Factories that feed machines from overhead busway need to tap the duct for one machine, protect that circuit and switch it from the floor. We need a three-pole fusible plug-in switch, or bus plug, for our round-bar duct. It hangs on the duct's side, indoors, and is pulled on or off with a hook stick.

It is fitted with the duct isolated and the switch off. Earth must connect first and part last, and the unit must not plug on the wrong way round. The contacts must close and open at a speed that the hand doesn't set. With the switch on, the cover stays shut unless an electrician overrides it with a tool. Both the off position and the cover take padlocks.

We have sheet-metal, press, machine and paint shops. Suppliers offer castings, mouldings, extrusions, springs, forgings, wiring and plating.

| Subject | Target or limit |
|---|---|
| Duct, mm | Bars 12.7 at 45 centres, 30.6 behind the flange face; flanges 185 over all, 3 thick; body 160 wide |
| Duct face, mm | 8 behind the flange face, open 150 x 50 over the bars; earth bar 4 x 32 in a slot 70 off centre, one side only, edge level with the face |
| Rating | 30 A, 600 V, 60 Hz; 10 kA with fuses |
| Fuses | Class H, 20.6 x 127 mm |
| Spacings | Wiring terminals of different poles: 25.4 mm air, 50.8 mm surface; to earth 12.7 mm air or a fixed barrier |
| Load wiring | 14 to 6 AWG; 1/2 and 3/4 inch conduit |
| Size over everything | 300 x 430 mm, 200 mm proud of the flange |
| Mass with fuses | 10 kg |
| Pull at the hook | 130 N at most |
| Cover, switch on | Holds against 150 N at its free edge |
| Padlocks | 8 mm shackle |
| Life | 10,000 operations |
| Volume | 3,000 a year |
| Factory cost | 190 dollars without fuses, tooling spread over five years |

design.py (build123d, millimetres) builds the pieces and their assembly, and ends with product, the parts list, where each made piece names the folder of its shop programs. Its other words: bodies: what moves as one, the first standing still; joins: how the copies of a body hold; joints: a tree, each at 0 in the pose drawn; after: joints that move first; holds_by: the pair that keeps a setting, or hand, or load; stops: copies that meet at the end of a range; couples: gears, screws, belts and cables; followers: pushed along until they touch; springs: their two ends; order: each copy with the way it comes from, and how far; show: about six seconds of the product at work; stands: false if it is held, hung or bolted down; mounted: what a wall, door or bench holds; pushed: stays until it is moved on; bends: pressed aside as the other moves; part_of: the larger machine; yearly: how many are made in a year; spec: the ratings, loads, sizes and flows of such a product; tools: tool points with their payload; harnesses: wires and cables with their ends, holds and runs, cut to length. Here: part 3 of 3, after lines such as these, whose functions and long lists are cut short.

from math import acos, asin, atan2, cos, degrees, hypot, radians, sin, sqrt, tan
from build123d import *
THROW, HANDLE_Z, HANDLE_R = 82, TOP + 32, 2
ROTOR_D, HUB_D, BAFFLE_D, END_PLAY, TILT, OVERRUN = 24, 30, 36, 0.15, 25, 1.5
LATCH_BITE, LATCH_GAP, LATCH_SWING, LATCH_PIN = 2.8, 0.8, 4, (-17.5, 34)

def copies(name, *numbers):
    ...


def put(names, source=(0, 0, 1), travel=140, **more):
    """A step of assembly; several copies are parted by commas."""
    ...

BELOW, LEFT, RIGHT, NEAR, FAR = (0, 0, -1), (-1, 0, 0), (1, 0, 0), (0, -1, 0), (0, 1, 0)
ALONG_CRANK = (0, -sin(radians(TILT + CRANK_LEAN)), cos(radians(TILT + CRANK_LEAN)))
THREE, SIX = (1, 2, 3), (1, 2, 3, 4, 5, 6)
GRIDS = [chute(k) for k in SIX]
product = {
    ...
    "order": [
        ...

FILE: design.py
        put("Clamp sleeve-1", LEFT, 30), put("Clamp screw-1, Upper screw-1"), put(copies("Screw retainer", 1, 2), BELOW),
        put("@dog 1", BELOW), put("@dog 2", BELOW), put("Lock nut-1, Lock nut-2", BELOW),
        {"group": "earth", "steps": [put("Earth spring-1"), *[{"put": [f"Earth screw-{k}"], "path": [(0, 0, -10.5), (0, y, 0)]} for k, y in ((1, -20), (2, 20))]]},
        put("@earth", BELOW), put("Lug-4"), put(copies("Spring washer", 2, 3, 4)), put(copies("Earth nut", 2, 3, 4)), put("Binding screw-4"),
        {"group": "jaws", "steps": [
            put(copies("Bus jaw", *THREE)), put(copies("Jaw backer", *THREE), FAR, 30), {"put": copies("Jaw stud", *THREE), "path": [(0, 0, -21), (0, 30, 0)]},
            put("Jaw base-1"), put(copies("Base washer", *THREE)), put(copies("Jaw cone washer", *THREE)), put(copies("Jaw nut", *THREE))]},
        put("@jaws", travel=190), put("Base nut-1, Base nut-2"),
        put(copies("Jaw washer", *THREE)), put(copies("Jaw nut", 4, 5, 6)),
        {"group": "pan", "steps": [
            put("Pan-1"), put(copies("Clinch nut", *SIX), BELOW, 30), put("Clinch nut-7, Clinch nut-8", RIGHT, 30), put("Clinch nut-9, Clinch nut-10", LEFT, 30)]},
        put("@pan"), put("Pan screw-1, Pan screw-2", LEFT, 30), put("Pan screw-3, Pan screw-4", RIGHT, 30), put("Liner-1"),
        {"group": "latch", "steps": [put("Latch-1"), put("Spring pin-1", LEFT, 30)]},
        put("Pivot bush-1, Pivot bush-2", LEFT, 30), put("@latch", LEFT, 30), put("Pivot washer-1, Pivot washer-2", LEFT, 30),
        put("Pivot nut-1, Pivot nut-2", LEFT, 30), put("Return spring-1", LEFT, 30), put("Keeper nut-1", LEFT, 30),
        {"group": "rotor", "steps": [
            put(copies("Blade", *THREE)), put("Rotor-1"), put("Crank pin-1", ALONG_CRANK, 40),
            put("Lock nut-3", [-v for v in ALONG_CRANK], 30), put("Rotor washer-1", RIGHT, 30)]},
        *[{"group": f"chute {k}", "steps": [put(cheeks[:1]), put(plates, RIGHT, 30), put(cheeks[1:], RIGHT, 30)]} for k, (plates, cheeks) in zip(SIX, GRIDS)],
        {"group": "switch", "steps": [
            put("Switch base-1"), put(copies("Nut", 1, 2, 3, 7, 8, 9), BELOW), put(copies("Line contact", *THREE)), *[put(f"@chute {k}") for k in SIX], put("@rotor"),
            put(copies("Clip backer", *THREE)), put(copies("Fuse clip", *THREE)), put(copies("Load contact", *THREE)),
            put(copies("Clip washer", *THREE)), put(copies("Cone washer", *THREE)), put(copies("Clip screw", *THREE))]},
        put("@switch"), put(copies("Cone washer", 7, 8, 9)), put(copies("Line screw", *THREE)), put("Arc hood-1"),
        {"group": "load end", "steps": [
            put("Load base-1"), put(copies("Nut", 4, 5, 6), BELOW), put(copies("Clip backer", 4, 5, 6)), put(copies("Fuse clip", 4, 5, 6)), put(copies("Lug", *THREE)),
            put(copies("Cone washer", 4, 5, 6)), put(copies("Lug screw", *THREE)), put(copies("Binding screw", *THREE))]},
        put("@load end"), put("Base screw-1, Base screw-2"),
        {"group": "throw lever", "steps": [put("Throw lever-1"), put("Spring pin-2")]},
        {"group": "interlock", "steps": [put("Interlock lever-1"), put("Spring pin-3")]},
        {"group": "snap", "steps": [put("Snap plate-1"), put("Roller-1"), put("Roller bush-1"), put("Roller rivet-1")]},
        {"group": "mechanism", "steps": [
            put("Mechanism plate-1"), put("Pivot stud-3, Pivot stud-4, Long stud-1, Long stud-2", BELOW), put("Stop pin-1, Anchor pin-1"),
            put("Pivot bush-3, Pivot bush-4, Pivot bush-5, Lever bush-1, Anchor bush-1"), put("@snap"), put("@throw lever"), put("Throw spring-1"),
            put(copies("Pivot washer", 3, 4, 5, 6)), put(copies("Pivot nut", 3, 4, 5, 6)),
            put("@interlock"), put("Release screw-1"), put("Pivot washer-7", BELOW), put("Pivot nut-7", BELOW), put("Return spring-2")]},
        put("@mechanism", ALONG_CRANK, 60), put(copies("Switch screw", 1, 2, 3, 4)),
        {"put": copies("Fuse", *THREE), "path": [(0, 0, 27), (0, -14, 0), (0, 0, 110)]},
        {"group": "handle", "steps": [put("Handle-1"), put("Handle shaft-1", BELOW), put("Pointer-1"), put("Pointer rivet-1")]},
        {"group": "cover", "steps": [
            put("Cover-1"), put("Lock bracket-1, Cover hook-1, Earth tab-1", BELOW), put("Cover tab-1"),
            put("Hinge cover leaf-1, Hinge box leaf-1", BELOW), put("Hinge cover leaf-2, Hinge box leaf-2", BELOW),
            put("Nameplate-1, Off label-1, On label-1, Warning label-1"), put("Nameplate rivet-1, Nameplate rivet-2"), put("Handle bush-1, Tie mount-1", BELOW), put("Bush nut-1"),
            put("@handle"), put("Handle washer-1", BELOW), put("Drive arm-1", BELOW), put("Arm washer-1", BELOW), put("Arm screw-1", BELOW)]},
        put("@cover", travel=60, aside=dict.fromkeys(("Latch-1", "Spring pin-1"), (0, -LATCH_BITE - 0.7, 0))), put(copies("Hinge screw", 1, 2, 3, 4), NEAR, 30),
    ],
    "show": [
        {"move": {"handle": THROW}, "seconds": 1.2}, {"move": {"handle": 0}, "seconds": 1.2}, {"move": {"latch": LATCH_SWING}, "seconds": 0.4},
        {"move": {"cover": 110}, "seconds": 1.6}, {"move": {"cover": 0}, "seconds": 1.4}, {"move": {"latch": 0}, "seconds": 0.2},
    ],
    "spec": {
        "volts": 600, "amps": 30, "hz": 60, "ka": 10, "watts_lost": 18, "cooling": "AN", "ip": 20, "grams": 8400,
        "mates": [["Fuse clip-1", "holder 21x127"], ["Bus jaw-2", "round bus bar 12.7"], ["Earth spring-1", "earth bar 4x32"],
                  ["Hanger-1", "busway flange 185"], ["Box-1", "conduit knockout 3/4"]],
        "swap": {"pull": (0, 0, 1), "grip": "Box-1", "release": "clamp and upper clamp", "live": False, "tools": True},
        "work": [{"drive": "handle", "by": "hand", "out": "rotor", "travel": 2 * TILT}],
        "loads": [{"joint": "handle", "newtons": 150}],
    },
    "stands": False, "mounted": ["Clamp bracket-1", "Upper bracket-1"], "part_of": "busway",  # the brackets hold on by their dogs
}
